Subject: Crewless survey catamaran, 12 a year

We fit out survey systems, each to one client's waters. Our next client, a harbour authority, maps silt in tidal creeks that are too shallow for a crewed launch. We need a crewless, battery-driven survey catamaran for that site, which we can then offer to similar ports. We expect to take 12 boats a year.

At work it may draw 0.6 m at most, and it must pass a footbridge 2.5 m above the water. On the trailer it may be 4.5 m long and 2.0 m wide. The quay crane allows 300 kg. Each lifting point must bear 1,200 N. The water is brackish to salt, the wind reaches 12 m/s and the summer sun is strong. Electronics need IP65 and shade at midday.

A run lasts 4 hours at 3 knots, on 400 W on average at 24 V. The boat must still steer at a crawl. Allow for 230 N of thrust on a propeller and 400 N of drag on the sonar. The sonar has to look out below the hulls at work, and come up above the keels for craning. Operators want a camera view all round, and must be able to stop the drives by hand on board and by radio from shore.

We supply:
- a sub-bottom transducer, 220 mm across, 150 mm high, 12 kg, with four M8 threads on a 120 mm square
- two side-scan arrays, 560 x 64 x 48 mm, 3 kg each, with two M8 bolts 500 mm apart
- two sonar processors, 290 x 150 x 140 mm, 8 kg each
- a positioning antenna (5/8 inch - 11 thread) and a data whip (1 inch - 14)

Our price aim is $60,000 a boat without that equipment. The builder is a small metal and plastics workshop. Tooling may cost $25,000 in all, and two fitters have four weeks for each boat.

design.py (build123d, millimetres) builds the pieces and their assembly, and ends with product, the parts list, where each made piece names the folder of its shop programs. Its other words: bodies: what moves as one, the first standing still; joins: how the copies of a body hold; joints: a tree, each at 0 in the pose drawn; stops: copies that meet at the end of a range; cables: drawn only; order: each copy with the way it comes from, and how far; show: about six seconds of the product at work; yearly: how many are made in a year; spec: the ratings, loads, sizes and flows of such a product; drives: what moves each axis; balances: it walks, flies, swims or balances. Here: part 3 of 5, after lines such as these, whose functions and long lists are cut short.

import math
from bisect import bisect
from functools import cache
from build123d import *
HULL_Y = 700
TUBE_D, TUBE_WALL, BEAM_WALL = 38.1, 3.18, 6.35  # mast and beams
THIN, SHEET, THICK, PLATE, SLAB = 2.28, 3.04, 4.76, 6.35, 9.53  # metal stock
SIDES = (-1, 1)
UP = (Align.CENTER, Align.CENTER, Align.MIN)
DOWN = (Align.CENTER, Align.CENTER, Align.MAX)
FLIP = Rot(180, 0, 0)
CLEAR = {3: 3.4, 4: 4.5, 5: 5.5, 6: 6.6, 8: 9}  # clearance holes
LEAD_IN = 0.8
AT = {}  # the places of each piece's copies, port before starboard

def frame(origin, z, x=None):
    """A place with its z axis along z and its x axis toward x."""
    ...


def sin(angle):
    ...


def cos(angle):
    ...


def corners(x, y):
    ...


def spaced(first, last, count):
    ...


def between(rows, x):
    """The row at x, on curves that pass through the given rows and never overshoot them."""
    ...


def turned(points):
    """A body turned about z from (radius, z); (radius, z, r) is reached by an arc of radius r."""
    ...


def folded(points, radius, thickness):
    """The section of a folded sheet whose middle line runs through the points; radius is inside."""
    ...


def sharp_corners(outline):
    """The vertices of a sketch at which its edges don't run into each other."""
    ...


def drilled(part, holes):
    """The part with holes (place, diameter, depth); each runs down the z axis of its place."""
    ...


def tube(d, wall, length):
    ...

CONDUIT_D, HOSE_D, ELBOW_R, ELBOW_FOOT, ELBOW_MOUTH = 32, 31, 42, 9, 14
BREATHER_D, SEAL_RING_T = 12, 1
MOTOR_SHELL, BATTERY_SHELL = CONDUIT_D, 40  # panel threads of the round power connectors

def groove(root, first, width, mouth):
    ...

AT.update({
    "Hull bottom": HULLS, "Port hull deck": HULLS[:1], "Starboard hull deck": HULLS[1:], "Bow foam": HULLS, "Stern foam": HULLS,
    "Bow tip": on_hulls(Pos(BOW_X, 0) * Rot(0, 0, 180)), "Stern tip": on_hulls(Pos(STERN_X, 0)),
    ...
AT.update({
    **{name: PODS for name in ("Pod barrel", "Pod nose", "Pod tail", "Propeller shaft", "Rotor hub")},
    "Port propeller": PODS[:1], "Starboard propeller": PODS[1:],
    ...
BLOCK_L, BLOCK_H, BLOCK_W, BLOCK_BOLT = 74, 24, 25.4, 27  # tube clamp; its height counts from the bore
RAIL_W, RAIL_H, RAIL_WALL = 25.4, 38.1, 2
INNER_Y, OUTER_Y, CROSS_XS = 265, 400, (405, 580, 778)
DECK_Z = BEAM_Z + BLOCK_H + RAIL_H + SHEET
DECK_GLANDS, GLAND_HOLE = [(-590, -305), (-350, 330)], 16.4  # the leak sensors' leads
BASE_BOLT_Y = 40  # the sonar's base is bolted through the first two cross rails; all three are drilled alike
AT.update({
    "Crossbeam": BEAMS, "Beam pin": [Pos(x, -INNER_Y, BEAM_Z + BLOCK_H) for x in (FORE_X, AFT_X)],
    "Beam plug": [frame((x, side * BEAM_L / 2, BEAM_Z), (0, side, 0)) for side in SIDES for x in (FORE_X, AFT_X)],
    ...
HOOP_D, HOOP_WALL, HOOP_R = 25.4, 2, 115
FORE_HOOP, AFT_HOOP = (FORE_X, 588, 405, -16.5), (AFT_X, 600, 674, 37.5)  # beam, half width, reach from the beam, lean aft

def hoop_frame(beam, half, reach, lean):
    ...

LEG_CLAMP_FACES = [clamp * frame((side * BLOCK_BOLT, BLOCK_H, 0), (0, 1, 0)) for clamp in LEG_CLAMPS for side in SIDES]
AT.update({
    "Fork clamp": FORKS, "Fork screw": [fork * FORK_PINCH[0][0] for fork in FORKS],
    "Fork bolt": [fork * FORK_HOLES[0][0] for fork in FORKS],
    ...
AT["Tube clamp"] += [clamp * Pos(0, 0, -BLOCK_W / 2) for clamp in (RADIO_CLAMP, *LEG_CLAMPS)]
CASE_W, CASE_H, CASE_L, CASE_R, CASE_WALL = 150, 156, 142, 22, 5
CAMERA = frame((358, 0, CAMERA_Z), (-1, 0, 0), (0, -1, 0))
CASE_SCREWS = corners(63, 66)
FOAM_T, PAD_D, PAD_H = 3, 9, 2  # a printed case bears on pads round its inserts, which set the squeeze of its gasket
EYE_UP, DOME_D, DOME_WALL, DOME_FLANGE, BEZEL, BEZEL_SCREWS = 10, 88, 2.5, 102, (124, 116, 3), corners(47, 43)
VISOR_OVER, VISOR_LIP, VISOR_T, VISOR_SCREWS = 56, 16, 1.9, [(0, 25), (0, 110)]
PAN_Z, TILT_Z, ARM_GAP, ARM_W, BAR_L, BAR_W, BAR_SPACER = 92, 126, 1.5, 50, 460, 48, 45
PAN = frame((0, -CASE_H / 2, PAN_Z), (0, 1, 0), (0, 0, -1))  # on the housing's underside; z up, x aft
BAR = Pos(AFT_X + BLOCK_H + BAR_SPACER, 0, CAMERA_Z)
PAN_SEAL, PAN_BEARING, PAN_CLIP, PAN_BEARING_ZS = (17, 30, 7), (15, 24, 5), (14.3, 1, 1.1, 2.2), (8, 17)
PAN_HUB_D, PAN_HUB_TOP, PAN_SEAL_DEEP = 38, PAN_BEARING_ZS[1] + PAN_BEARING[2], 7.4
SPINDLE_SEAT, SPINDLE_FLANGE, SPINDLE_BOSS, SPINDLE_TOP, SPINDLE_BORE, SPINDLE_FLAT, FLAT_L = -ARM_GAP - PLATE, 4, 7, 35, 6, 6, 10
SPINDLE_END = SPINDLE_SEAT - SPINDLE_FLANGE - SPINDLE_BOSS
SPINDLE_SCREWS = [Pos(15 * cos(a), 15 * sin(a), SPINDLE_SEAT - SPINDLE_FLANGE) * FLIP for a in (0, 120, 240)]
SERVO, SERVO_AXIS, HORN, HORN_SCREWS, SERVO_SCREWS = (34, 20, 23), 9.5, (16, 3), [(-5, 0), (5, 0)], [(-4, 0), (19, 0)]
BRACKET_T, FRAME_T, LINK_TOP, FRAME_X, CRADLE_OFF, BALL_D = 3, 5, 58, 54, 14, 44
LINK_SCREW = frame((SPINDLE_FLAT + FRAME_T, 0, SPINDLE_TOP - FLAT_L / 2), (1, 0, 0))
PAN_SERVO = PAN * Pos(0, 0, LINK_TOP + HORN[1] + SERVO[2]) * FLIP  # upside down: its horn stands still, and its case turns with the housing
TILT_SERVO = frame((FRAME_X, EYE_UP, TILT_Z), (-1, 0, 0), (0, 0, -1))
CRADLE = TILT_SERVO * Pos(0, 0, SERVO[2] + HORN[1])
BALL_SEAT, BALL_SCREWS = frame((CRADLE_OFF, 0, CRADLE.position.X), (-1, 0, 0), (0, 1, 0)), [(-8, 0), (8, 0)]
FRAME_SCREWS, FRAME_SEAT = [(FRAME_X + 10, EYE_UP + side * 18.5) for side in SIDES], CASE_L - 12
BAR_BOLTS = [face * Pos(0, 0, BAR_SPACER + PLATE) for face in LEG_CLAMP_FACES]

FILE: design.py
SPINDLE_STEM = [(PAN_BEARING[0] / 2 - 0.5, SPINDLE_TOP), (PAN_BEARING[0] / 2, SPINDLE_TOP - 0.5), (PAN_BEARING[0] / 2, PAN_BEARING_ZS[0]), (PAN_SEAL[0] / 2 - 0.3, PAN_BEARING_ZS[0]),
                (PAN_SEAL[0] / 2, PAN_BEARING_ZS[0] - 1), (PAN_SEAL[0] / 2, SPINDLE_SEAT), (20, SPINDLE_SEAT)]
SPINDLE_FOOT = [(8.5, SPINDLE_END), (9, SPINDLE_END + 0.5), (9, SPINDLE_END + SPINDLE_BOSS), (20, SPINDLE_END + SPINDLE_BOSS)]
SPINDLE_GROOVE = (PAN_CLIP[0] / 2, PAN_HUB_TOP, PAN_CLIP[2])
SPINDLE_GLAND, SPINDLE_TAP = (Pos(0, 0, SPINDLE_END) * FLIP, 12, 12), (LINK_SCREW * Pos(0, 0, -FRAME_T), 3, SPINDLE_FLAT - SPINDLE_BORE / 2 + 0.5)
SPINDLE_HOLES = [(place, CLEAR[4], SPINDLE_FLANGE) for place in SPINDLE_SCREWS]


CAMERA_PLUG_L = 44


def make_camera_plug():
    return turned([(0, -8), (6, -8), (6, 0), (8.5, 0), (8.5, 4), (6, 4), (6, 7), (7.5, 7), (7.5, 20), (6.8, 21), (6.8, 34), (4, CAMERA_PLUG_L), (0, CAMERA_PLUG_L)])


def make_pan_spindle():
    with BuildPart() as spindle:
        add(turned([(SPINDLE_BORE / 2, SPINDLE_END), *SPINDLE_FOOT, *SPINDLE_STEM[::-1], (SPINDLE_BORE / 2, SPINDLE_TOP)]))
        add(groove(*SPINDLE_GROOVE, 8), mode=Mode.SUBTRACT)
        with Locations((SPINDLE_FLAT, 0, SPINDLE_TOP)):
            Box(4, PAN_BEARING[0], FLAT_L, align=(Align.MIN, Align.CENTER, Align.MAX), mode=Mode.SUBTRACT)
    return drilled(spindle.part, [SPINDLE_GLAND, SPINDLE_TAP, *SPINDLE_HOLES])


PAN_SEAT_R = (PAN_BEARING[1] - 0.01) / 2  # M7
PAN_HUB_LOW = [(PAN_HUB_D / 2 - 0.5, 0), (PAN_HUB_D / 2, 0.5), (PAN_HUB_D / 2, CASE_WALL), (24, CASE_WALL)]
PAN_HUB_HIGH = [(17.5, PAN_HUB_TOP), (18, PAN_HUB_TOP - 0.5), (18, CASE_WALL + 3), (24, CASE_WALL + 3)]
PAN_HUB_SEAL = [(PAN_SEAL[1] / 2 + 0.5, 0), (PAN_SEAL[1] / 2, 1), (PAN_SEAL[1] / 2, PAN_SEAL_DEEP), (PAN_BEARING[1] / 2 + 0.3, PAN_SEAL_DEEP), (PAN_SEAT_R, PAN_SEAL_DEEP + 0.3),
                (PAN_SEAT_R, PAN_BEARING_ZS[0] + PAN_BEARING[2]), (10.9, PAN_BEARING_ZS[0] + PAN_BEARING[2])]
PAN_HUB_SEAT = [(PAN_BEARING[1] / 2 + 0.3, PAN_HUB_TOP), (PAN_SEAT_R, PAN_HUB_TOP - 0.3), (PAN_SEAT_R, PAN_BEARING_ZS[1]), (10.9, PAN_BEARING_ZS[1])]


def make_pan_hub():
    return turned(PAN_HUB_LOW + PAN_HUB_HIGH[::-1] + PAN_HUB_SEAT + PAN_HUB_SEAL[::-1])


SLEEVE_Z = PAN_BEARING_ZS[0] + PAN_BEARING[2]
PAN_SLEEVE = (18, 1.4, PAN_BEARING_ZS[1] - SLEEVE_Z)  # between the bearings' inner rings


def make_pan_sleeve():
    return tube(*PAN_SLEEVE)


def case_opening():
    with BuildSketch() as opening:
        RectangleRounded(CASE_W - 2 * CASE_WALL, CASE_H - 2 * CASE_WALL, CASE_R - CASE_WALL)
        with Locations(*CASE_SCREWS):
            Circle(PAD_D, mode=Mode.SUBTRACT)
        fillet(sharp_corners(opening), 2)
    return opening.sketch


VISOR_SEATS = [frame((x, CASE_H / 2, z), (0, 1, 0)) for x, z in VISOR_SCREWS]
BACK_SEATS = [Pos(x, y, -PAD_H) * FLIP for x, y in CASE_SCREWS]
SMALL_SEATS = [Pos(x, y + EYE_UP, CASE_L) for x, y in BEZEL_SCREWS] + [Pos(x, y, FRAME_SEAT) * FLIP for x, y in FRAME_SCREWS]


def make_camera_housing():
    with BuildPart() as case:
        with BuildSketch():
            RectangleRounded(CASE_W, CASE_H, CASE_R)
        extrude(amount=CASE_L)
        extrude(case_opening(), CASE_L - CASE_WALL, mode=Mode.SUBTRACT)
        with Locations((0, CASE_H / 2 - CASE_WALL, 0)):
            Box(14, 6, CASE_L - CASE_WALL, align=(Align.CENTER, Align.MAX, Align.MIN))  # rib for the visor's inserts
        with Locations(*[(x, y + EYE_UP, CASE_L - CASE_WALL) for x, y in BEZEL_SCREWS]):
            Cylinder(5, 5, align=DOWN)
        with Locations(*[(x, y, FRAME_SEAT) for x, y in FRAME_SCREWS]):
            Cylinder(4.5, CASE_L - CASE_WALL - FRAME_SEAT, align=UP)
        with Locations(*CASE_SCREWS):
            Cylinder(PAD_D / 2, PAD_H, align=DOWN)
    return drilled(case.part, [(place, 5, 10) for place in BACK_SEATS] + [(place, 5, 9) for place in VISOR_SEATS] + [(place, 4, 8) for place in SMALL_SEATS]
                   + [(Pos(0, EYE_UP, CASE_L), DOME_D - 2 * DOME_WALL, CASE_WALL), (PAN * FLIP, PAN_HUB_D + 0.5, CASE_WALL)])


def make_camera_back():
    with BuildPart() as back:
        with BuildSketch():
            RectangleRounded(CASE_W, CASE_H, CASE_R)
            with Locations(*CASE_SCREWS):
                Circle(CLEAR[4] / 2, mode=Mode.SUBTRACT)
        extrude(amount=SHEET)
    return back.part


def make_camera_gasket():
    with BuildPart() as gasket:
        with BuildSketch():
            RectangleRounded(CASE_W, CASE_H, CASE_R)
            add(case_opening(), mode=Mode.SUBTRACT)
            with Locations(*CASE_SCREWS):
                Circle(PAD_D / 2 + 0.25, mode=Mode.SUBTRACT)
        extrude(amount=FOAM_T)
    return gasket.part


def make_camera_dome():
    r, bore = DOME_D / 2, DOME_D / 2 - DOME_WALL
    return turned([(bore, 0), (DOME_FLANGE / 2, 0), (DOME_FLANGE / 2, DOME_WALL), (r, DOME_WALL), (r, 6), (0, r - 6, -(r + 2)), (0, bore - 6), (bore, 6, bore + 2)])


def make_camera_bezel():
    with BuildPart() as bezel:
        with BuildSketch():
            RectangleRounded(*BEZEL[:2], 28)
            Circle(DOME_D / 2 + 1, mode=Mode.SUBTRACT)
        extrude(amount=BEZEL[2] + DOME_WALL)
        Cylinder(DOME_FLANGE / 2 + 1, DOME_WALL, align=UP, mode=Mode.SUBTRACT)
        with Locations(*BEZEL_SCREWS):
            Hole(CLEAR[3] / 2)
    return bezel.part


def make_camera_visor():
    half, top = CASE_W / 2 + 6, VISOR_T / 2
    with BuildPart() as visor:
        with BuildSketch():
            add(folded([(-half, -VISOR_LIP), (-half, top), (half, top), (half, -VISOR_LIP)], 3, VISOR_T))
        extrude(amount=CASE_L + VISOR_OVER)
        chamfer(visor.edges().filter_by(Axis.X).group_by(Axis.Y)[0], 8)
    return drilled(visor.part, [(frame((x, VISOR_T, z), (0, 1, 0)), CLEAR[4], VISOR_T) for x, z in VISOR_SCREWS])


SERVO_HOLES = [(Pos(x, y) * FLIP, 3, 7) for x, y in SERVO_SCREWS]
HORN_HOLES = [(Pos(x, y, SERVO[2] + HORN[1]), 3, HORN[1]) for x, y in HORN_SCREWS]
BALL_HOLES = [(Pos(x, y) * FLIP, 3, 7) for x, y in BALL_SCREWS]


def make_servo_case():
    with BuildPart() as case:
        with Locations((SERVO[0] / 2 - SERVO_AXIS, 0)):
            Box(*SERVO, align=UP)
        fillet(case.edges().filter_by(Axis.Z), 2)
        with Locations((0, 0, SERVO[2])):
            Cylinder(HORN[0] / 2 + 0.05, 2, align=DOWN, mode=Mode.SUBTRACT)
    return drilled(case.part, SERVO_HOLES)


def make_servo_horn():
    with BuildPart() as horn:
        with Locations((0, 0, SERVO[2] - 2)):
            Cylinder(HORN[0] / 2, HORN[1] + 2, align=UP)
    return drilled(horn.part, [(place, d, depth + 1) for place, d, depth in HORN_HOLES])


PAN_HORN = PAN_SERVO * Rot(0, 0, 90)
LINK_SCREWS = [PAN_HORN * Pos(x, y, SERVO[2] + HORN[1] + BRACKET_T) for x, y in HORN_SCREWS]
CASE_HOLDERS = [servo * Pos(x, y, -FRAME_T) * FLIP for servo in (PAN_SERVO, TILT_SERVO) for x, y in SERVO_SCREWS]
FRAME_HOLDERS = [Pos(x, y, FRAME_SEAT - FRAME_T) * FLIP for x, y in FRAME_SCREWS]


def make_pan_link():
    """Ties the pan servo's horn to the flat on the spindle, and leaves the spindle's mouth free for the lead."""
    with BuildPart() as link:
        with Locations((SPINDLE_FLAT + FRAME_T, 0, LINK_TOP)):
            Box(FRAME_T, 18, LINK_TOP - SPINDLE_TOP + FLAT_L - 0.5, align=(Align.MAX, Align.CENTER, Align.MAX))
            Box(SPINDLE_FLAT + FRAME_T + 6, 18, BRACKET_T, align=(Align.MAX, Align.CENTER, Align.MAX))
    return drilled(link.part, [(LINK_SCREW, CLEAR[3], FRAME_T)] + [(PAN.inverse() * place, CLEAR[3], BRACKET_T) for place in LINK_SCREWS])


def make_servo_frame():
    back, front = PAN_Z + SERVO_AXIS - SERVO[0], PAN_Z + SERVO_AXIS - 0.5
    with BuildPart() as servo_frame:
        with Locations((FRAME_X + FRAME_T, PAN_SERVO.position.Y, back)):
            Box(FRAME_X + FRAME_T + SERVO[1] / 2, FRAME_T, front - back, align=(Align.MAX, Align.MIN, Align.MIN))
        with Locations((FRAME_X, EYE_UP, back)):
            Box(FRAME_T, SERVO[1] + 4, TILT_Z + SERVO_AXIS - back, align=(Align.MIN, Align.CENTER, Align.MIN))
        with Locations(*[(FRAME_X, y, FRAME_SEAT) for _, y in FRAME_SCREWS]):
            Box(15, 13, FRAME_T, align=(Align.MIN, Align.CENTER, Align.MAX))
            Box(FRAME_T, 13, 16, align=(Align.MIN, Align.CENTER, Align.MAX))
    return drilled(servo_frame.part, [(place, CLEAR[3], FRAME_T) for place in CASE_HOLDERS + FRAME_HOLDERS])


def make_tilt_cradle():
    with BuildPart() as cradle:
        with Locations((CRADLE_OFF + BRACKET_T, 0, 0)):
            Box(CRADLE_OFF + BRACKET_T + 9, 24, BRACKET_T, align=(Align.MAX, Align.CENTER, Align.MIN))
            Box(BRACKET_T, 24, BALL_SEAT.position.Z + 10, align=(Align.MAX, Align.CENTER, Align.MIN))
    return drilled(cradle.part, [(Pos(x, y, BRACKET_T), CLEAR[3], BRACKET_T) for x, y in HORN_SCREWS] + [(BALL_SEAT * Pos(x, y), CLEAR[3], BRACKET_T) for x, y in BALL_SCREWS])


def make_camera_module():
    r = BALL_D / 2
    return drilled(turned([(0, 0), (0.8 * r, 0), (0.6 * r, 1.4 * r, -r), (0.45 * r, 1.4 * r), (0.45 * r, 1.3 * r), (0, 1.38 * r)]), BALL_HOLES)


def in_camera(*places):
    return [CAMERA * place for place in places]


FACE = CAMERA * Pos(0, EYE_UP, CASE_L)
AT.update({
    "Camera bar": [BAR], "Bar spacer": LEG_CLAMP_FACES, "Bar bolt": BAR_BOLTS, "Bar nut": [face * Pos(0, 0, -2 * BLOCK_H) * FLIP for face in LEG_CLAMP_FACES[2:]],
    "Pan spindle": in_camera(PAN), "Spindle screw": in_camera(*[PAN * place for place in SPINDLE_SCREWS]), "Camera plug": in_camera(PAN * SPINDLE_GLAND[0]),
    "Pan hub": in_camera(PAN), "Pan sleeve": in_camera(PAN * Pos(0, 0, SLEEVE_Z)),
    "Pan seal": in_camera(PAN * Pos(0, 0, PAN_SEAL_DEEP) * FLIP), "Pan circlip": in_camera(PAN * Pos(0, 0, PAN_HUB_TOP)),
    **{f"Pan bearing {ring} ring": in_camera(*[PAN * Pos(0, 0, z) for z in PAN_BEARING_ZS]) for ring in ("inner", "outer")},
    "Camera housing": [CAMERA], "Camera back": in_camera(Pos(0, 0, -PAD_H - SHEET)), "Camera gasket": in_camera(Pos(0, 0, -PAD_H)),
    "Camera back screw": in_camera(*[seat * Pos(0, 0, SHEET) for seat in BACK_SEATS]),
    "Housing insert": in_camera(*BACK_SEATS, *VISOR_SEATS), "Small insert": in_camera(*SMALL_SEATS),
    "Camera dome": [FACE], "Camera bezel": [FACE], "Bezel screw": [FACE * Pos(x, y, BEZEL[2] + DOME_WALL) for x, y in BEZEL_SCREWS],
    "Camera visor": in_camera(Pos(0, CASE_H / 2)), "Visor screw": in_camera(*[place * Pos(0, 0, VISOR_T) for place in VISOR_SEATS]),
    "Servo case": in_camera(PAN_SERVO, TILT_SERVO), "Servo horn": in_camera(PAN_HORN, TILT_SERVO),
    "Servo frame": [CAMERA], "Frame screw": in_camera(*CASE_HOLDERS, *FRAME_HOLDERS), "Pan link": in_camera(PAN), "Link screw": in_camera(PAN * LINK_SCREW),
    "Tilt cradle": in_camera(CRADLE), "Camera module": in_camera(CRADLE * BALL_SEAT),
    "Gimbal screw": in_camera(*LINK_SCREWS, *[CRADLE * Pos(x, y, BRACKET_T) for x, y in HORN_SCREWS], *[CRADLE * BALL_SEAT * Pos(x, y, -BRACKET_T) * FLIP for x, y in BALL_SCREWS]),
})


# ---------------------------------------------------------------- shade (origin: on its hem, behind the fore hoop; x up the hem)
CLOTH, ROLL_CLOTH, STITCH = 1.5, 2, 0.5  # a seam draws the cloths into each other
FORE_BAR, AFT_BAR = ((hoop_frame(*hoop) * Pos(0, 0, hoop[2])).position for hoop in (FORE_HOOP, AFT_HOOP))
SLEEVE_R = HOOP_D / 2 + CLOTH
SHADE_RISE, SHADE_SAG = 8.4, 90  # slope of the hem, and how far it hangs under the fore hoop
SHADE = Pos(FORE_BAR) * Rot(0, -SHADE_RISE, 0) * Pos(SLEEVE_R + CLOTH, 0, -SHADE_SAG)
SHADE_END = (SHADE.inverse() * Pos(AFT_BAR)).position
SHADE_L = SHADE_END.X - SLEEVE_R
SHADE_ROWS = [(0, 72, 138, 2.2, 0.05), (110, 98, 166, 2.3, 0.07), (250, 120, 152, 2.4, 0.08), (400, 145, 168, 2.4, 0.07), (640, 190, 166, 2.4, 0.07), (800, 228, 120, 2.5, 0.08),
              (1040, 296, 92, 2.7, 0.07), (1230, 350, 88, 2.8, 0.05), (1400, 420, 48, 3, 0.03), (SHADE_L, 462, SHADE_END.Z + 3, 3.5, 0)]
SHADE_FOLDS = 5
FLAP = [(-52, 100), (58, 100), (34, 190), (30, 262), (8, 228), (-44, 178)]
ROLL_L, ROLL_UP, ROLL_CORE, ROLL_STEP, ROLL_FLAT = 209, 22, 26, 9.5, 4
ROLL_REACH = [ROLL_L, 178, ROLL_L, 150, 135, 120, 105, 92]  # length of each half turn; two run over the hoop to the shade's end
LASHING = (4, 12)  # cord, and the width of its turns
SLEEVES = {"Fore sleeve": 170, "Aft sleeve": 2 * (SHADE_ROWS[-1][1] + LASHING[1] + 2)}
SLEEVE_WRAP = 359  # each sleeve is sewn shut, threaded onto its hoop, and lashed tight at both ends; the seam's lap is left out


def shade_point(x, turn):
    half, high, full, fold = between(SHADE_ROWS, x)
    swell = 1 + fold * sin(turn) * sin(2 * SHADE_FOLDS * turn + 0.33 * x)
    reach = (abs(cos(turn)) ** full + abs(sin(turn)) ** full) ** (-1 / full)
    return Vector(x, half * reach * cos(turn), high * reach * sin(turn) * swell)


def shade_section(x, inset=0, skirt=5):
    """The cloth's outline at x, moved in by inset and closed below the hem."""
    points = []
    for turn in spaced(0, 180, 41):
        along, round_ = shade_point(x + 1, turn) - shade_point(x - 1, turn), shade_point(x, turn + 0.2) - shade_point(x, turn - 0.2)
        out = round_.cross(along).normalized()
        flat = Vector(0, out.Y, out.Z if 0 < turn < 180 else 0)
        points.append(shade_point(x, turn) - flat * (inset / flat.length ** 2))
    base = [points[-1], points[-1] - Vector(0, 0, skirt), points[0] - Vector(0, 0, skirt), points[0]]
    return Wire([Edge.make_spline(points, parameters=list(range(len(points)))), *(Edge.make_line(a, b) for a, b in zip(base, base[1:]))])


def shade_form(inset, skirt):
    return Solid.make_loft([shade_section(x, inset, skirt) for x in spaced(-12, SHADE_L + 12, 36)])


def make_shade():
    with BuildPart() as shade:
        add(shade_form(0, 5))
        add(shade_form(CLOTH, 10), mode=Mode.SUBTRACT)
        Box(SHADE_L, 2 * HULL_Y, 300, align=(Align.MIN, Align.CENTER, Align.MIN), mode=Mode.INTERSECT)
    return shade.part


def make_shade_end():
    """The panel that shuts the gathered end, with its loose corner."""
    with BuildPart() as panel:
        with BuildSketch():
            with BuildLine():
                edge = Spline(*[(p.Y, p.Z) for p in (shade_point(0, turn) for turn in spaced(0, 180, 41))])
                Line(edge @ 1, edge @ 0)
            make_face()
            Polygon(*FLAP, align=None)
        extrude(amount=CLOTH)
    return panel.part


def sleeve(length):
    with BuildPart() as wrap:
        with BuildSketch(Plane.XZ):
            with Locations((HOOP_D / 2, 0)):
                Rectangle(CLOTH, length, align=(Align.MIN, Align.CENTER))
        revolve(axis=Axis.Z, revolution_arc=SLEEVE_WRAP)
    return wrap.part


def make_fore_sleeve():
    return sleeve(SLEEVES["Fore sleeve"])


def make_aft_sleeve():
    return sleeve(SLEEVES["Aft sleeve"])


def make_shade_roll():
    """The spare end of the canvas, rolled up ahead of the fore hoop; z = 0 is its front."""
    with BuildPart() as roll:
        for k, reach in enumerate(ROLL_REACH):
            way, radius = (-1) ** k, ROLL_CORE + k * ROLL_STEP
            with BuildSketch():
                with Locations(Location((way * ROLL_STEP / 2, way * ROLL_FLAT / 2), 90 - 90 * way)):
                    Circle(radius + ROLL_CLOTH)
                    Circle(radius, mode=Mode.SUBTRACT)
                    Rectangle(3 * radius, 2 * radius, align=(Align.CENTER, Align.MAX), mode=Mode.SUBTRACT)
                    with Locations((radius, 0)):
                        Rectangle(ROLL_CLOTH, ROLL_FLAT, align=(Align.MIN, Align.MAX))
            extrude(amount=reach)
    return roll.part


STRAP, STRAP_YS = (30, 190, 2), (-395, -355, 355, 395)  # the loose tails of the aft ties


def make_shade_strap():
    with BuildPart() as strap:
        with BuildSketch():
            RectangleRounded(*STRAP[:2], 6)
        extrude(amount=STRAP[2])
    return strap.part


def make_lashing():
    """Three turns on the sleeve's end, and a hitch on the bare hoop."""
    cord, wide = LASHING
    with BuildPart() as turns:
        add(turned([(SLEEVE_R, 0), (SLEEVE_R + cord, 0), (SLEEVE_R + cord, wide + cord), (HOOP_D / 2, wide + cord), (HOOP_D / 2, wide), (SLEEVE_R, wide)]))
        fillet(turns.edges().filter_by(GeomType.CIRCLE).group_by(SortBy.RADIUS)[-1], cord / 2)
    return turns.part


AT.update({
    "Lashing": [frame(bar + Vector(0, side * (length / 2 - LASHING[1]), 0), (0, side, 0)) for bar, length in zip((FORE_BAR, AFT_BAR), SLEEVES.values()) for side in SIDES],
    "Shade strap": [frame(AFT_BAR + Vector(SLEEVE_R - STITCH, y, HOOP_D / 2 - STRAP[1] / 2), (1, 0, 0), (0, 1, 0)) for y in STRAP_YS],
    "Shade": [SHADE], "Shade end": [SHADE * frame((-CLOTH, 0, 0), (1, 0, 0), (0, 1, 0))],
    "Fore sleeve": [frame(FORE_BAR, (0, 1, 0), (0, 0, -1))], "Aft sleeve": [frame(AFT_BAR, (0, 1, 0), (0, 0, -1))],
    "Shade roll": [SHADE * frame((-CLOTH - ROLL_L, 0, SHADE_SAG + ROLL_UP), (1, 0, 0), (0, 1, 0))],
})


# ---------------------------------------------------------------- boxes (origin: middle of the floor's underside)
LID_LIP, RIM_SCREW, RIM_W, FLOOR_LIP, SEAM_X = 9.5, 3.5, 10, 5, 40  # from the wall's outside: lid and screws outward, the rim inward
SEAL_INSET, SEAL_W, SEAL_T, SEAL_GROOVE = 4.7, 5.5, 4.76, (6.35, 3.2)  # the lid bears on the rim, so the groove sets the squeeze
SHELF_Z, SHELF_INSET, STANDOFF_D, STANDOFF_THREAD, GLAND_Z, GLAND_PITCH = 16, 23, 7.1, 6.5, 118, 44

BOX = {  # glands: on the front (-1) or aft (1) wall, and how many pitches from its middle
    "control": {"size": (270, 390), "high": 170, "cut": 40, "radius": 21, "feet": corners(75, 212), "posts": corners(95, 143),
                "glands": [(1, k) for k in range(-3, 4)]},
    "power": {"size": (400, 450), "high": 212, "cut": 0, "radius": 30, "feet": corners(217, 172), "posts": corners(162, 187),
              "glands": [(-1, -1), (-1, 1), (-1, 2), (-1, 3), *((1, k) for k in range(-1, 4)), (1, -2)]},
    "sonar": {"size": (415, 235), "high": 237, "cut": 0, "radius": 30, "feet": corners(224, 61), "posts": corners(172, 82),
              "glands": [(-1, k) for k in (-1, 0, 1)]},
}
BOXES = [("control", Pos(-503, 0, DECK_Z)), ("power", Pos(-70, 0, DECK_Z)), *(("sonar", Pos(592, side * 182.5, DECK_Z)) for side in SIDES)]


def on_wall(kind, side, y, z):
    return frame((side * BOX[kind]["size"][0] / 2, y, z), (side, 0, 0), (0, 0, 1))


def on_flank(kind, side, x, z):
    return frame((x, side * BOX[kind]["size"][1] / 2, z), (0, side, 0), (0, 0, 1))


GLANDS = {kind: [on_wall(kind, side, k * GLAND_PITCH, GLAND_Z) for side, k in box["glands"]] for kind, box in BOX.items()}
MOTOR_PORTS, BATTERY_PORTS = ([on_flank("power", side, x, GLAND_Z) for side in SIDES] for x in (-50, 138))
ISOLATOR = on_wall("power", 1, -128, 150)
BREATHERS = {"power": on_wall("power", -1, 126, 174),
             "control": on_flank("control", 1, -40, GLAND_Z), "sonar": on_wall("sonar", 1, 0, GLAND_Z)}
WALL_HOLES = {kind: [(place, GLAND_HOLE, THIN) for place in places] + [(BREATHERS[kind], BREATHER_D + 0.4, THIN)] for kind, places in GLANDS.items()}
WALL_HOLES["power"] += [(place, CONDUIT_D + 0.5, THIN) for place in (*MOTOR_PORTS, ISOLATOR)] + [(place, BATTERY_SHELL + 0.5, THIN) for place in BATTERY_PORTS]

# bought electrics: box, size, place on its shelf, terminals along its top, and cooling fins
EAR, FLANGE, POST_D, POST_H, POST_PITCH = 7, 3, 11, 8, 22
UNITS = {
    "Computer": ("control", (130, 156, 56), [Pos(-30, -54)], 7, True),
    "Router": ("control", (76, 110, 28), [Pos(-36, 81)], 5, False),
    "GNSS receiver": ("control", (60, 52, 24), [Pos(78, -92) * Rot(0, 0, 90)], 2, False),
    "Inertial unit": ("control", (36, 36, 22), [Pos(82, -4) * Rot(0, 0, 90)], 1, False),
    "Converter": ("control", (58, 68, 24), [Pos(62, 88)], 3, True),
    "Motor controller": ("power", (110, 96, 40), [Pos(-93, side * 125) for side in SIDES], 4, True),
    "Contactor": ("power", (50, 68, 52), [Pos(70, -32)], 3, False),
    "Main fuse": ("power", (36, 68, 32), [Pos(118, -128)], 3, False),
    "Drive fuses": ("power", (24, 90, 30), [Pos(2, -20)], 4, False),
    "Precharge resistor": ("power", (24, 44, 16), [Pos(40, -108)], 2, False),
    "Lift driver": ("power", (36, 90, 24), [Pos(143, -30)], 4, False),
    "Fuse block": ("power", (40, 132, 30), [Pos(130, 96)], 6, False),
    "Bus bar": ("power", (24, 110, 24), [Pos(48, 96)], 5, False),
    "Sonar processor": ("sonar", (290, 150, 140), [Pos(14, 0)], 3, True),
}
SHELF = Pos(0, 0, SHELF_Z + THICK)
BOARD_SIZE, BOARD_CORNER, BOARD_T, BOARD_POST, BOARD_AT = (100, 72), 3, 1.6, 10, Pos(-96, 0)
BOARD_SCREWS = corners(45, 31)
BOARD_PLUGS = {"supply": (-29, 27), "radio": (-11, 27), "starboard motor": (9, 27), "starboard leak": (28, 27), "serial": (-43, 0), "lift": (43, -13),
               "stop": (-29, -27), "coil": (-11, -27), "port motor": (9, -27), "port leak": (28, -27)}


def unit_screws(size):
    return corners(size[0] / 2 + EAR, size[1] / 2 - 10) if size[1] > 70 else [(side * (size[0] / 2 + EAR), 0) for side in SIDES]


def unit_posts(size, count):
    return [Pos(size[0] / 2 - 12, (k - (count - 1) / 2) * POST_PITCH, size[2]) for k in range(count)]


def make_unit(name):
    _, size, _, count, finned = UNITS[name]
    with BuildPart() as unit:
        Box(*size, align=UP)
        fillet(unit.edges().filter_by(Axis.Z), 3)
        with BuildSketch():
            RectangleRounded(size[0] + 4 * EAR, size[1], 3)
            with Locations(*unit_screws(size)):
                Circle(CLEAR[4] / 2, mode=Mode.SUBTRACT)
        extrude(amount=FLANGE)
        if finned:
            with Locations((size[0] / 2 - 24, 0, size[2])), GridLocations(0, 10, 1, size[1] // 10 - 1):
                Box(size[0], 5, size[2] / 5, align=(Align.MAX, Align.CENTER, Align.MAX), mode=Mode.SUBTRACT)
        with Locations(*unit_posts(size, count)):
            Cylinder(POST_D / 2, POST_H, align=UP)
    return unit.part


def box_plan(kind, inset=0):
    box = BOX[kind]
    with BuildSketch() as plan:
        Rectangle(*[size - 2 * inset for size in box["size"]])
        if box["cut"]:
            chamfer(plan.vertices(), box["cut"] - 2 * inset * (1 - cos(45)))
        fillet(plan.vertices(), max(box["radius"] - inset, 5))
    return plan.sketch


def rim_z(kind):
    return BOX[kind]["high"] - SHEET - PLATE


def lid_screws(kind):
    length, width = BOX[kind]["size"]
    return corners(length / 2 + RIM_SCREW, width / 4) + corners(length / 4, width / 2 + RIM_SCREW)


def box_floor(kind):
    box = BOX[kind]
    with BuildPart() as floor:
        with BuildSketch() as outline:
            add(box_plan(kind, -FLOOR_LIP))
            with Locations(*box["feet"]):
                RectangleRounded(30, 30, 8)
            fillet(sharp_corners(outline), 2)
            with Locations(*box["feet"]):
                Circle(CLEAR[6] / 2, mode=Mode.SUBTRACT)
            with Locations(*box["posts"]):
                Circle(STANDOFF_D / 2, mode=Mode.SUBTRACT)
        extrude(amount=SHEET)
    return floor.part


def box_wall(kind):
    with BuildPart() as wall:
        with BuildSketch(Plane.XY.offset(SHEET)):
            add(box_plan(kind))
            add(box_plan(kind, THIN), mode=Mode.SUBTRACT)
            with Locations((SEAM_X, BOX[kind]["size"][1] / 2)):
                Rectangle(0.2, 4 * THIN, mode=Mode.SUBTRACT)  # welded seam
        extrude(amount=rim_z(kind) - SHEET)
    return drilled(wall.part, WALL_HOLES[kind])


def box_band(kind, outer, inner):
    with BuildSketch() as band:
        add(box_plan(kind, outer))
        add(box_plan(kind, inner), mode=Mode.SUBTRACT)
    return band.sketch


def rim_threads(kind):
    return [(Pos(x, y, PLATE), 5, PLATE) for x, y in lid_screws(kind)]


def rim_blank(kind):
    with BuildPart() as rim:
        extrude(box_band(kind, -LID_LIP, RIM_W), PLATE)
    return rim.part


def box_rim(kind):
    """A flange whose screws lie outside the seal."""
    wide, deep = SEAL_GROOVE
    with BuildPart() as rim:
        add(rim_blank(kind))
        with BuildSketch(Plane.XY.offset(PLATE)):
            add(box_band(kind, SEAL_INSET - wide / 2, SEAL_INSET + wide / 2))
        extrude(amount=-deep, mode=Mode.SUBTRACT)
    return drilled(rim.part, rim_threads(kind))


def box_gasket(kind):
    with BuildPart() as gasket:
        extrude(box_band(kind, SEAL_INSET - SEAL_W / 2, SEAL_INSET + SEAL_W / 2), SEAL_T)
    return gasket.part


def box_lid(kind):
    with BuildPart() as lid:
        with BuildSketch():
            add(box_plan(kind, -LID_LIP))
            with Locations(*lid_screws(kind)):
                Circle(CLEAR[5] / 2, mode=Mode.SUBTRACT)
        extrude(amount=SHEET)
    return lid.part


def shelf_threads(kind):
    holes = [(Pos((place * Pos(x, y, THICK)).position), 4, THICK)
             for box, size, places, *_ in UNITS.values() if box == kind for place in places for x, y in unit_screws(size)]
    return holes + [(BOARD_AT * Pos(x, y, THICK), 3, THICK) for x, y in BOARD_SCREWS if kind == "power"]


def box_shelf(kind):
    with BuildPart() as shelf:
        with BuildSketch():
            add(box_plan(kind, SHELF_INSET))
            with Locations(*BOX[kind]["posts"]):
                Circle(CLEAR[5] / 2, mode=Mode.SUBTRACT)
        extrude(amount=THICK)
    return drilled(shelf.part, shelf_threads(kind))


def make_control_box_floor():
    return box_floor("control")


def make_control_box_wall():
    return box_wall("control")


def make_control_box_rim():
    return box_rim("control")


def make_control_box_gasket():
    return box_gasket("control")


def make_control_box_lid():
    return box_lid("control")


def make_control_box_shelf():
    return box_shelf("control")


def make_power_box_floor():
    return box_floor("power")


def make_power_box_wall():
    return box_wall("power")


def make_power_box_rim():
    return box_rim("power")


def make_power_box_gasket():
    return box_gasket("power")


def make_power_box_lid():
    return box_lid("power")


def make_power_box_shelf():
    return box_shelf("power")


def make_sonar_box_floor():
    return box_floor("sonar")


def make_sonar_box_wall():
    return box_wall("sonar")


def make_sonar_box_rim():
    return box_rim("sonar")


def make_sonar_box_gasket():
    return box_gasket("sonar")


def make_sonar_box_lid():
    return box_lid("sonar")


def make_sonar_box_shelf():
    return box_shelf("sonar")


def make_shelf_standoff():
    """Blind, so that the floor stays tight; its head sinks into the sheet."""
    return drilled(turned([(0, 0), (STANDOFF_D / 2, 0), (STANDOFF_D / 2, SHELF_Z), (0, SHELF_Z)]), [(Pos(0, 0, SHELF_Z), 5, STANDOFF_THREAD)])


def make_interface_board():
    with BuildPart() as board:
        with BuildSketch():
            RectangleRounded(*BOARD_SIZE, BOARD_CORNER)
            with Locations(*BOARD_SCREWS):
                Circle(1.6, mode=Mode.SUBTRACT)
        extrude(amount=BOARD_T)
    return board.part


HEXAGON_STANDOFF_MALE_M = 3  # both threads, major diameter
HEXAGON_STANDOFF_MALE_PITCH = 0.5  # thread pitch
HEXAGON_STANDOFF_MALE_L = 10  # length of the hexagon, the height that it gives
HEXAGON_STANDOFF_MALE_STUD = 6  # stud length
HEXAGON_STANDOFF_MALE_AF = 5.5  # width across flats
HEXAGON_STANDOFF_MALE_DEPTH = 6  # female thread depth


def make_hexagon_standoff_male_standoff():
    up, down = (Align.CENTER, Align.CENTER, Align.MIN), (Align.CENTER, Align.CENTER, Align.MAX)
    with BuildPart() as standoff:
        Cylinder(0.59 * HEXAGON_STANDOFF_MALE_AF, HEXAGON_STANDOFF_MALE_L, align=up)
        chamfer(standoff.edges().filter_by(GeomType.CIRCLE), 0.08 * HEXAGON_STANDOFF_MALE_AF)  # turned ends, which cut the hexagon's corners
        with BuildSketch():
            RegularPolygon(HEXAGON_STANDOFF_MALE_AF / 2, 6, major_radius=False, rotation=30)
        extrude(amount=HEXAGON_STANDOFF_MALE_L, mode=Mode.INTERSECT)
        with Locations((0, 0, HEXAGON_STANDOFF_MALE_L)):
            Cylinder(HEXAGON_STANDOFF_MALE_M / 2, HEXAGON_STANDOFF_MALE_DEPTH, align=down, mode=Mode.SUBTRACT)  # female thread, at its major diameter
        Cylinder(HEXAGON_STANDOFF_MALE_M / 2 - 0.65 * HEXAGON_STANDOFF_MALE_PITCH, 1.5 * HEXAGON_STANDOFF_MALE_PITCH, align=down)  # undercut
        with Locations((0, 0, -1.5 * HEXAGON_STANDOFF_MALE_PITCH)):
            Cylinder(HEXAGON_STANDOFF_MALE_M / 2, HEXAGON_STANDOFF_MALE_STUD - 1.5 * HEXAGON_STANDOFF_MALE_PITCH, align=down)  # stud
        chamfer(standoff.edges().group_by(Axis.Z)[0], 0.6 * HEXAGON_STANDOFF_MALE_PITCH)
    return standoff.part


ISOLATOR_STUDS = [Pos(0, side * 8, -28) * FLIP for side in SIDES]


def make_isolator():
    with BuildPart() as switch:
        add(turned([(0, -14), (CONDUIT_D / 2, -14), (CONDUIT_D / 2, 0), (34, 0), (34, 30), (29, 36), (0, 36)]))
        with Locations((0, 0, 36)):
            Box(54, 14, 20, align=UP)  # key
        with Locations(*ISOLATOR_STUDS):
            Cylinder(4, 14, align=DOWN)
    return switch.part


def in_boxes(kind, *places):
    return [box * place for name, box in BOXES if name == kind for place in places]


def every_box(places):
    return [box * place for kind, box in BOXES for place in places(kind)]


for kind, box in BOX.items():
    heights = {"floor": 0, "wall": 0, "rim": rim_z(kind), "gasket": rim_z(kind) + PLATE - SEAL_GROOVE[1], "lid": box["high"] - SHEET, "shelf": SHELF_Z}
    AT.update({f"{kind.title()} box {part}": in_boxes(kind, Pos(0, 0, z)) for part, z in heights.items()})
AT.update({name: in_boxes(kind, *[SHELF * place for place in places]) for name, (kind, _, places, *_) in UNITS.items()})
AT.update({
    "Box bolt": every_box(lambda kind: [Pos(x, y, SHEET) for x, y in BOX[kind]["feet"]]),
    "Box nut": every_box(lambda kind: [Pos(x, y, -SHEET) * FLIP for x, y in BOX[kind]["feet"]]),
    "Shelf standoff": every_box(lambda kind: [Pos(x, y) for x, y in BOX[kind]["posts"]]),
    "Shelf screw": every_box(lambda kind: [SHELF * Pos(x, y) for x, y in BOX[kind]["posts"]]),
    "Lid screw": every_box(lambda kind: [Pos(x, y, BOX[kind]["high"]) for x, y in lid_screws(kind)]),
    "Box gland": every_box(GLANDS.get), "Box gland nut": every_box(lambda kind: [gland * Pos(0, 0, -THIN) * FLIP for gland in GLANDS[kind]]),
    "Box breather": every_box(lambda kind: [BREATHERS[kind]]), "Breather nut": every_box(lambda kind: [BREATHERS[kind] * Pos(0, 0, -THIN) * FLIP]),
    "Unit screw": [place * Pos(x, y, FLANGE) for name, (_, size, *_) in UNITS.items() for place in AT[name] for x, y in unit_screws(size)],
    **{name: in_boxes("power", *MOTOR_PORTS) for name in ("Motor socket", "Motor plug")}, **{name: in_boxes("power", *BATTERY_PORTS) for name in ("Battery socket", "Battery plug")},
    "Isolator": in_boxes("power", ISOLATOR),
    "Conduit nut": in_boxes("power", *[place * Pos(0, 0, -THIN) * FLIP for place in (*MOTOR_PORTS, ISOLATOR)]),
    "Battery socket nut": in_boxes("power", *[place * Pos(0, 0, -THIN) * FLIP for place in BATTERY_PORTS]),
    "Board post": in_boxes("power", *[SHELF * BOARD_AT * Pos(x, y) for x, y in BOARD_SCREWS]),
    "Interface board": in_boxes("power", SHELF * BOARD_AT * Pos(0, 0, BOARD_POST)),
    "Board screw": in_boxes("power", *[SHELF * BOARD_AT * Pos(x, y, BOARD_POST + BOARD_T) for x, y in BOARD_SCREWS]),
})


# ---------------------------------------------------------------- stop button (origin: middle of its housing's open foot)
STOP_X, STOP_Y, STOP_UP, CUP_L = 19, -345, 57, 62
STOP_CASE, STOP_R, STOP_WALL, STOP_FEET, STOP_HOLE, STOP_TRAVEL = (70, 64, 89), 4, 2.4, corners(27, 24), 22.3, 5
STOP = Pos(STOP_X, STOP_Y, DECK_Z + PAD_H)
STOP_FACE = frame((-STOP_CASE[0] / 2, 0, STOP_UP), (-1, 0, 0), (0, 1, 0))
STOP_GLAND = frame((STOP_CASE[0] / 2, 0, STOP_UP), (1, 0, 0), (0, 0, 1))
CUP_OUT = [(40.5, 0), (42, 1.5), (42, CUP_L - 1), (41, CUP_L)]
# the mushroom stands proud of the guard's rim by more than its travel, so that a flat palm latches it
MUSHROOM_H, MUSHROOM_PROUD, CUP_WEB, CUP_ROOM, STOP_WINDOW = 39, 7, 3, 44, (24, 42, 3)
CUP_FLOOR = CUP_L + MUSHROOM_PROUD - MUSHROOM_H
CUP_IN = [(37, CUP_L), (36, CUP_L - 1), (36, CUP_FLOOR + 2), (34, CUP_FLOOR), (STOP_HOLE / 2, CUP_FLOOR)]
CUP_BACK = [(CUP_ROOM / 2 + 0.5, 0), (CUP_ROOM / 2, 0.5), (CUP_ROOM / 2, CUP_FLOOR - CUP_WEB), (STOP_HOLE / 2, CUP_FLOOR - CUP_WEB)]  # room for nut and contacts
CUP_SCREWS = corners(22, 18)
CUP_HOLES = [(Pos(x, y) * FLIP, CLEAR[4], CUP_FLOOR) for x, y in CUP_SCREWS]
STOP_SEATS, CUP_SEATS = [Pos(x, y, -PAD_H) * FLIP for x, y in STOP_FEET], [STOP_FACE * Pos(x, y) for x, y in CUP_SCREWS]
BUTTON = STOP * STOP_FACE * Pos(0, 0, CUP_FLOOR)


def make_stop_housing():
    length, width, high = STOP_CASE
    with BuildPart() as housing:
        with BuildSketch():
            RectangleRounded(length, width, STOP_R)
        extrude(amount=high)
        chamfer(housing.edges().group_by(Axis.Z)[-1], 2)
        with BuildSketch() as room:
            RectangleRounded(length - 2 * STOP_WALL, width - 2 * STOP_WALL, STOP_R - STOP_WALL)
            with Locations(*STOP_FEET):
                RectangleRounded(17, 17, 6, mode=Mode.SUBTRACT)
            fillet(sharp_corners(room), 1.5)
        extrude(amount=high - 2 * STOP_WALL, mode=Mode.SUBTRACT)
        with Locations(*STOP_FEET):
            Cylinder(PAD_D / 2, PAD_H, align=DOWN)
        with BuildSketch(Plane(STOP_FACE)):
            RectangleRounded(*STOP_WINDOW)
        extrude(amount=-STOP_WALL, mode=Mode.SUBTRACT)
    return drilled(housing.part, [(seat, 5, 12) for seat in STOP_SEATS + CUP_SEATS] + [(STOP_GLAND, 12.4, STOP_WALL)])


def make_stop_gasket():
    with BuildPart() as gasket:
        with BuildSketch():
            RectangleRounded(*STOP_CASE[:2], STOP_R)
            with Locations(*STOP_FEET):
                Circle(PAD_D / 2 + 0.25, mode=Mode.SUBTRACT)
        extrude(amount=FOAM_T)
    return gasket.part


def make_stop_guard():
    return drilled(turned(CUP_OUT + CUP_IN + CUP_BACK[::-1]), CUP_HOLES)


def make_stop_body():
    return turned([(0, -13), (11, -13), (11, 0), (14.75, 0), (14.75, 10), (13.75, 11), (9.15, 11), (9.15, 5), (0, 5)])


def make_stop_head():
    return turned([(0, 10.2), (9, 10.2), (9, 20), (18.5, 20), (20, 21.5), (20, MUSHROOM_H - 9.5), (10.5, MUSHROOM_H, -9.5), (0, MUSHROOM_H)])


def make_stop_nut():
    with BuildPart() as nut:
        with BuildSketch(Plane.XY.offset(-2)):
            Circle(14.5)
            Circle(11, mode=Mode.SUBTRACT)
            with PolarLocations(14.5, 12):
                Circle(1.45, mode=Mode.SUBTRACT)
        extrude(amount=-6)
    return nut.part


def make_stop_contacts():
    with BuildPart() as contacts:
        with Locations((0, 0, -13)):
            Box(29.5, 29.5, 6, align=DOWN)
        with Locations((0, 0, -19)), GridLocations(10, 0, 2, 1):
            Box(9.7, 38, 28, align=DOWN)
    return contacts.part


AT.update({
    "Stop housing": [STOP], "Stop guard": [STOP * STOP_FACE], "Stop guard screw": [BUTTON * Pos(x, y) for x, y in CUP_SCREWS],
    **{f"Stop button {part}": [BUTTON] for part in ("body", "head", "contacts")}, "Stop button nut": [BUTTON * Pos(0, 0, 2 - CUP_WEB)],
    "Stop gasket": [STOP * Pos(0, 0, -PAD_H)], "Stop insert": [STOP * seat for seat in STOP_SEATS + CUP_SEATS], "Stop screw": [STOP * seat * Pos(0, 0, SHEET) for seat in STOP_SEATS],
    "Stop gland": [STOP * STOP_GLAND], "Stop gland nut": [STOP * STOP_GLAND * Pos(0, 0, -STOP_WALL) * FLIP],
})


# ---------------------------------------------------------------- sonar (origin: on the strut's axis)
SONAR_X, SONAR_TUBE, SONAR_FOOT, SONAR_DROP = 467, 38.1, 491, 400
COLUMN_W, COLUMN_FOOT, COLUMN_L = 76.2, 628, 207  # the fixed tube with a guide in each end
GUIDE_H, GUIDE_PLAY, GUIDE_RELIEF = 34, 0.4, 10
GUIDE_W, GUIDE_BORE = COLUMN_W - 2 * TUBE_WALL - 0.3, SONAR_TUBE + GUIDE_PLAY
GUIDE_ZS = (COLUMN_L - GUIDE_H, 0)
GUIDE_THREADS = [(frame((0, side * GUIDE_W / 2, GUIDE_H / 2), (0, side, 0)), 6, (GUIDE_W - GUIDE_BORE) / 2) for side in SIDES]
COLUMN_HOLES = [(frame((0, side * COLUMN_W / 2, z + GUIDE_H / 2), (0, side, 0)), CLEAR[6], TUBE_WALL) for z in GUIDE_ZS for side in SIDES]
BASE_T, BASE_W, BASE_EDGE, SONAR_WAY = 12.7, 110, RAIL_W / 2, COLUMN_W + 10
BASE_BOLTS = [(x - SONAR_X, side * BASE_BOLT_Y) for x in CROSS_XS[:2] for side in SIDES]
SONAR, COLUMN, BASE = (Pos(SONAR_X, 0, z) for z in (SONAR_FOOT, COLUMN_FOOT, DECK_Z))
# A self-locking actuator behind the strut lifts it, and holds it at any depth. It hangs on a trunnion that is parallel to the pin in its rod,
# and the rod floats along that pin: it follows the strut as that bends, and bears no side load.
LIFT_X, LIFT_D, LIFT_ROD, LIFT_WAY, LIFT_BELOW, LIFT_ABOVE, LIFT_MOTOR = 76, 38, 20, 43, 266, 195, (40, 36, 100)
LIFT = BASE * Pos(LIFT_X, 0, BASE_T)
LIFT_PIN_Z = SONAR_FOOT + SONAR_TUBE / 2 - LIFT.position.Z
TRUNNION_Z, TRUNNION_COLLAR, TRUNNION_PLAY, TRUNNION_BLOCK, TRUNNION_BOLT = 16, (46, 48, 24), 0.04, (48, 30), 17
FLANGED_BUSH_BORE = 12  # shaft diameter
FLANGED_BUSH_OD = 14  # housing bore
FLANGED_BUSH_L = 12  # length in all, flange included
FLANGED_BUSH_FLANGE = 20  # flange diameter
FLANGED_BUSH_T = 1  # flange thickness
FLANGED_BUSH_CH = 0.8  # length of the lead-in outside
TRUNNION_Y = TRUNNION_COLLAR[1] / 2 + FLANGED_BUSH_T + 0.15  # the blocks' inner faces
TRUNNIONS = [LIFT * frame((0, side * TRUNNION_Y, TRUNNION_Z), (0, side, 0), (-side, 0, 0)) for side in SIDES]  # z outward, y up
TRUNNION_SEAT = (Pos(0, 0, BASE_T), FLANGED_BUSH_OD, BASE_T)
TRUNNION_HOLES = [(frame((side * TRUNNION_BOLT, TRUNNION_BLOCK[1] - TRUNNION_Z, BASE_T / 2), (0, 1, 0)), CLEAR[6], TRUNNION_BLOCK[1]) for side in SIDES]
LIFT_SCREWS = corners(TRUNNION_BOLT, TRUNNION_Y + BASE_T / 2)
BASE_HOLES, BASE_THREADS = [(Pos(x, y, BASE_T), CLEAR[6], BASE_T) for x, y in BASE_BOLTS], [(Pos(LIFT_X + x, y, BASE_T), 6, BASE_T) for x, y in LIFT_SCREWS]
LUG_END = LIFT_X + 24
LIFT_PIN, LIFT_FLOAT, KEEPER_PIN = (8, 40), 4, (6, 55)
LIFT_LUG_HOLES = [(Pos(LIFT_X, 0, SONAR_TUBE / 2), LIFT_ROD + 2 * LIFT_FLOAT, TUBE_WALL), (frame((LIFT_X, -SONAR_TUBE / 2, 0), (0, -1, 0)), LIFT_PIN[0], SONAR_TUBE)]
KEEPER_Z = COLUMN_FOOT + COLUMN_L + SONAR_DROP + 8 - SONAR_FOOT  # a pin through the strut's head lands on the upper guide if the actuator is unpinned
KEEPER_HOLE = (frame((-SONAR_TUBE / 2, 0, KEEPER_Z), (-1, 0, 0)), KEEPER_PIN[0], SONAR_TUBE)
SONAR_L = KEEPER_Z + 10
# a boom carries the arrays ahead of the thrusters; they look 20 degrees below the horizontal, and under the keels when lowered
BOOM_Z, BOOM_END, PINGER_X, ARRAY_X = 89, -760, -140, -540
BOOM = SONAR * Pos(0, 0, BOOM_Z)
CARRIER_L, CARRIER_HALF, CARRIER_SKIRT, CARRIER_BEND, ARRAY_DOWN = 540, 90, 78, 110, 46
PINGER_D, PINGER_H, PINGER_SCREWS, PINGER_PLATE = 220, 150, corners(60, 60), 150
ARRAY, ARRAY_SCREWS, ARRAY_SEAT = (560, 64, 48), [(-250, 0), (250, 0)], 12
CARRIER, PINGER = BOOM * Pos(ARRAY_X, 0), BOOM * Pos(PINGER_X, 0, -THICK)
ARRAYS = [frame((0, side * (CARRIER_HALF + ARRAY_DOWN * cos(CARRIER_BEND)), -SHEET / 2 - ARRAY_DOWN * sin(CARRIER_BEND)), (0, side * sin(CARRIER_BEND), cos(CARRIER_BEND)), (1, 0, 0))
          * Pos(0, 0, SHEET / 2) for side in SIDES]


def square_tube(size, plane, length):
    with BuildPart() as piece:
        with BuildSketch(plane):
            Rectangle(size, size)
            Rectangle(size - 2 * TUBE_WALL, size - 2 * TUBE_WALL, mode=Mode.SUBTRACT)
        extrude(amount=length)
    return piece.part


def make_sonar_strut():
    return drilled(square_tube(SONAR_TUBE, Plane.XY, SONAR_L), [KEEPER_HOLE])


def make_sonar_boom():
    return square_tube(SONAR_TUBE, Plane.YZ.offset(BOOM_END), -SONAR_TUBE / 2 - BOOM_END)


def make_lift_lug():
    return drilled(square_tube(SONAR_TUBE, Plane.YZ.offset(SONAR_TUBE / 2), LUG_END - SONAR_TUBE / 2), LIFT_LUG_HOLES)


def make_guide_column():
    return drilled(square_tube(COLUMN_W, Plane.XY, COLUMN_L), COLUMN_HOLES)


def make_sonar_base():
    """Spans two cross rails, and takes a knock on the sonar into them."""
    first, last = BASE_BOLTS[0][0], BASE_BOLTS[-1][0]
    with BuildPart() as base:
        with BuildSketch():
            with Locations(((first + last) / 2, 0)):
                RectangleRounded(last - first + 2 * BASE_EDGE, BASE_W, 8)
            Rectangle(COLUMN_W + 0.2, COLUMN_W + 0.2, mode=Mode.SUBTRACT)
            with Locations((LIFT_X, 0)):
                Circle(LIFT_WAY / 2, mode=Mode.SUBTRACT)
        extrude(amount=BASE_T)
    return drilled(base.part, BASE_HOLES + BASE_THREADS)


def make_base_strap():
    """Takes the pull of the base's bolts to the side walls of a cross rail."""
    with BuildPart() as strap:
        Box(RAIL_W, BASE_W, PLATE, align=UP)
    return drilled(strap.part, [(Pos(0, side * BASE_BOLT_Y, PLATE), CLEAR[6], PLATE) for side in SIDES])


GUIDE_RELIEFS = [(Pos(x, y, GUIDE_H), GUIDE_RELIEF, GUIDE_H) for x, y in corners(GUIDE_BORE / 2, GUIDE_BORE / 2)]


def guide_outline():
    with BuildSketch() as outline:
        Rectangle(GUIDE_W, GUIDE_W)
        chamfer(outline.vertices(), 2)
    return outline.sketch


def make_sonar_guide():
    with BuildPart() as way:
        for z, more in ((0, LEAD_IN), (LEAD_IN, 0), (GUIDE_H - LEAD_IN, 0), (GUIDE_H, LEAD_IN)):
            with BuildSketch(Plane.XY.offset(z)):
                Rectangle(GUIDE_BORE + 2 * more, GUIDE_BORE + 2 * more)
        loft(ruled=True)
    with BuildPart() as guide:
        extrude(guide_outline(), GUIDE_H)
        add(way.part, mode=Mode.SUBTRACT)
    return drilled(guide.part, GUIDE_RELIEFS + GUIDE_THREADS)


def make_lift_case():
    off, d, length = LIFT_MOTOR
    r, reach = (FLANGED_BUSH_BORE - TRUNNION_PLAY) / 2, TRUNNION_Y + BASE_T
    with BuildPart() as case:
        add(turned([(LIFT_ROD / 2 + 0.05, -LIFT_BELOW), (LIFT_D / 2 - 1, -LIFT_BELOW), (LIFT_D / 2, 1 - LIFT_BELOW), (LIFT_D / 2, LIFT_ABOVE), (LIFT_ROD / 2 + 0.05, LIFT_ABOVE)]))
        with Locations((0, 0, TRUNNION_Z)):
            Box(*TRUNNION_COLLAR)
        with Locations(frame((0, 0, TRUNNION_Z), (0, 1, 0))):
            add(turned([(0, -reach), (r - LEAD_IN, -reach), (r, LEAD_IN - reach), (r, reach - LEAD_IN), (r - LEAD_IN, reach), (0, reach)]))
        Cylinder(LIFT_ROD / 2 + 0.05, LIFT_ABOVE, align=UP, mode=Mode.SUBTRACT)
        with BuildSketch(Plane.XY.offset(LIFT_ABOVE)):
            SlotCenterPoint((off / 2, 0), (0, 0), LIFT_D + 2)
        extrude(amount=26)  # gear case
        with Locations((off, 0, LIFT_ABOVE)):
            Cylinder(d / 2, length, align=DOWN)
    return case.part


def make_trunnion_block():
    with BuildPart() as block:
        with BuildSketch() as outline:
            with Locations((0, -TRUNNION_Z)):
                Rectangle(*TRUNNION_BLOCK, align=(Align.CENTER, Align.MIN))
            fillet(outline.vertices(), 1.5)
        extrude(amount=BASE_T)
    return drilled(block.part, [TRUNNION_SEAT, *TRUNNION_HOLES])


def make_flanged_bush_bush():
    with BuildPart() as bush:
        with Locations((0, 0, FLANGED_BUSH_T - FLANGED_BUSH_L)):
            Cylinder(FLANGED_BUSH_OD / 2, FLANGED_BUSH_L, align=(Align.CENTER, Align.CENTER, Align.MIN))
        chamfer(bush.edges().filter_by(GeomType.CIRCLE).sort_by(Axis.Z)[0], FLANGED_BUSH_CH, FLANGED_BUSH_CH * math.tan(math.radians(30)), reference=bush.faces().filter_by(GeomType.CYLINDER)[0])
        Cylinder(FLANGED_BUSH_FLANGE / 2, FLANGED_BUSH_T, align=(Align.CENTER, Align.CENTER, Align.MIN))
        Cylinder(FLANGED_BUSH_BORE / 2, 3 * FLANGED_BUSH_L, mode=Mode.SUBTRACT)
        rims = bush.edges().filter_by(GeomType.CIRCLE)
        chamfer(rims.group_by(Axis.Z)[-1].sort_by(SortBy.RADIUS)[0], 0.3 * FLANGED_BUSH_T)
        fillet(rims.group_by(Axis.Z)[-1].sort_by(SortBy.RADIUS)[-1], 0.2 * FLANGED_BUSH_T)
    return bush.part


def make_lift_rod():
    r, tip = LIFT_ROD / 2, LIFT_PIN_Z - 11
    return drilled(turned([(0, tip), (r - 1, tip), (r, tip + 1), (r, LIFT_ABOVE), (0, LIFT_ABOVE)]), [(frame((0, r, LIFT_PIN_Z), (0, 1, 0)), 8.2, LIFT_ROD)])


def make_sonar_carrier():
    half = [(CARRIER_HALF, -SHEET / 2), (CARRIER_HALF + CARRIER_SKIRT * cos(CARRIER_BEND), -SHEET / 2 - CARRIER_SKIRT * sin(CARRIER_BEND))]
    with BuildPart() as carrier:
        with BuildSketch(Plane.YZ):
            add(folded([(-y, z) for y, z in half[::-1]] + half, 5, SHEET))
        extrude(amount=CARRIER_L / 2, both=True)
    return drilled(carrier.part, [(place * Pos(x, y), CLEAR[8], SHEET) for place in ARRAYS for x, y in ARRAY_SCREWS])


def make_transducer_plate():
    with BuildPart() as plate:
        with BuildSketch():
            RectangleRounded(PINGER_PLATE, PINGER_PLATE, 15)
            with Locations(*PINGER_SCREWS):
                Circle(CLEAR[8] / 2, mode=Mode.SUBTRACT)
        extrude(amount=THICK)
    return plate.part


PINGER_HOLES = [(Pos(x, y), 8, 20) for x, y in PINGER_SCREWS]


def make_sub_bottom_transducer():
    r = PINGER_D / 2
    return drilled(turned([(0, -PINGER_H), (r - 15, -PINGER_H), (r, 15 - PINGER_H, -15), (r, -10), (r - 10, 0), (0, 0)]), PINGER_HOLES)
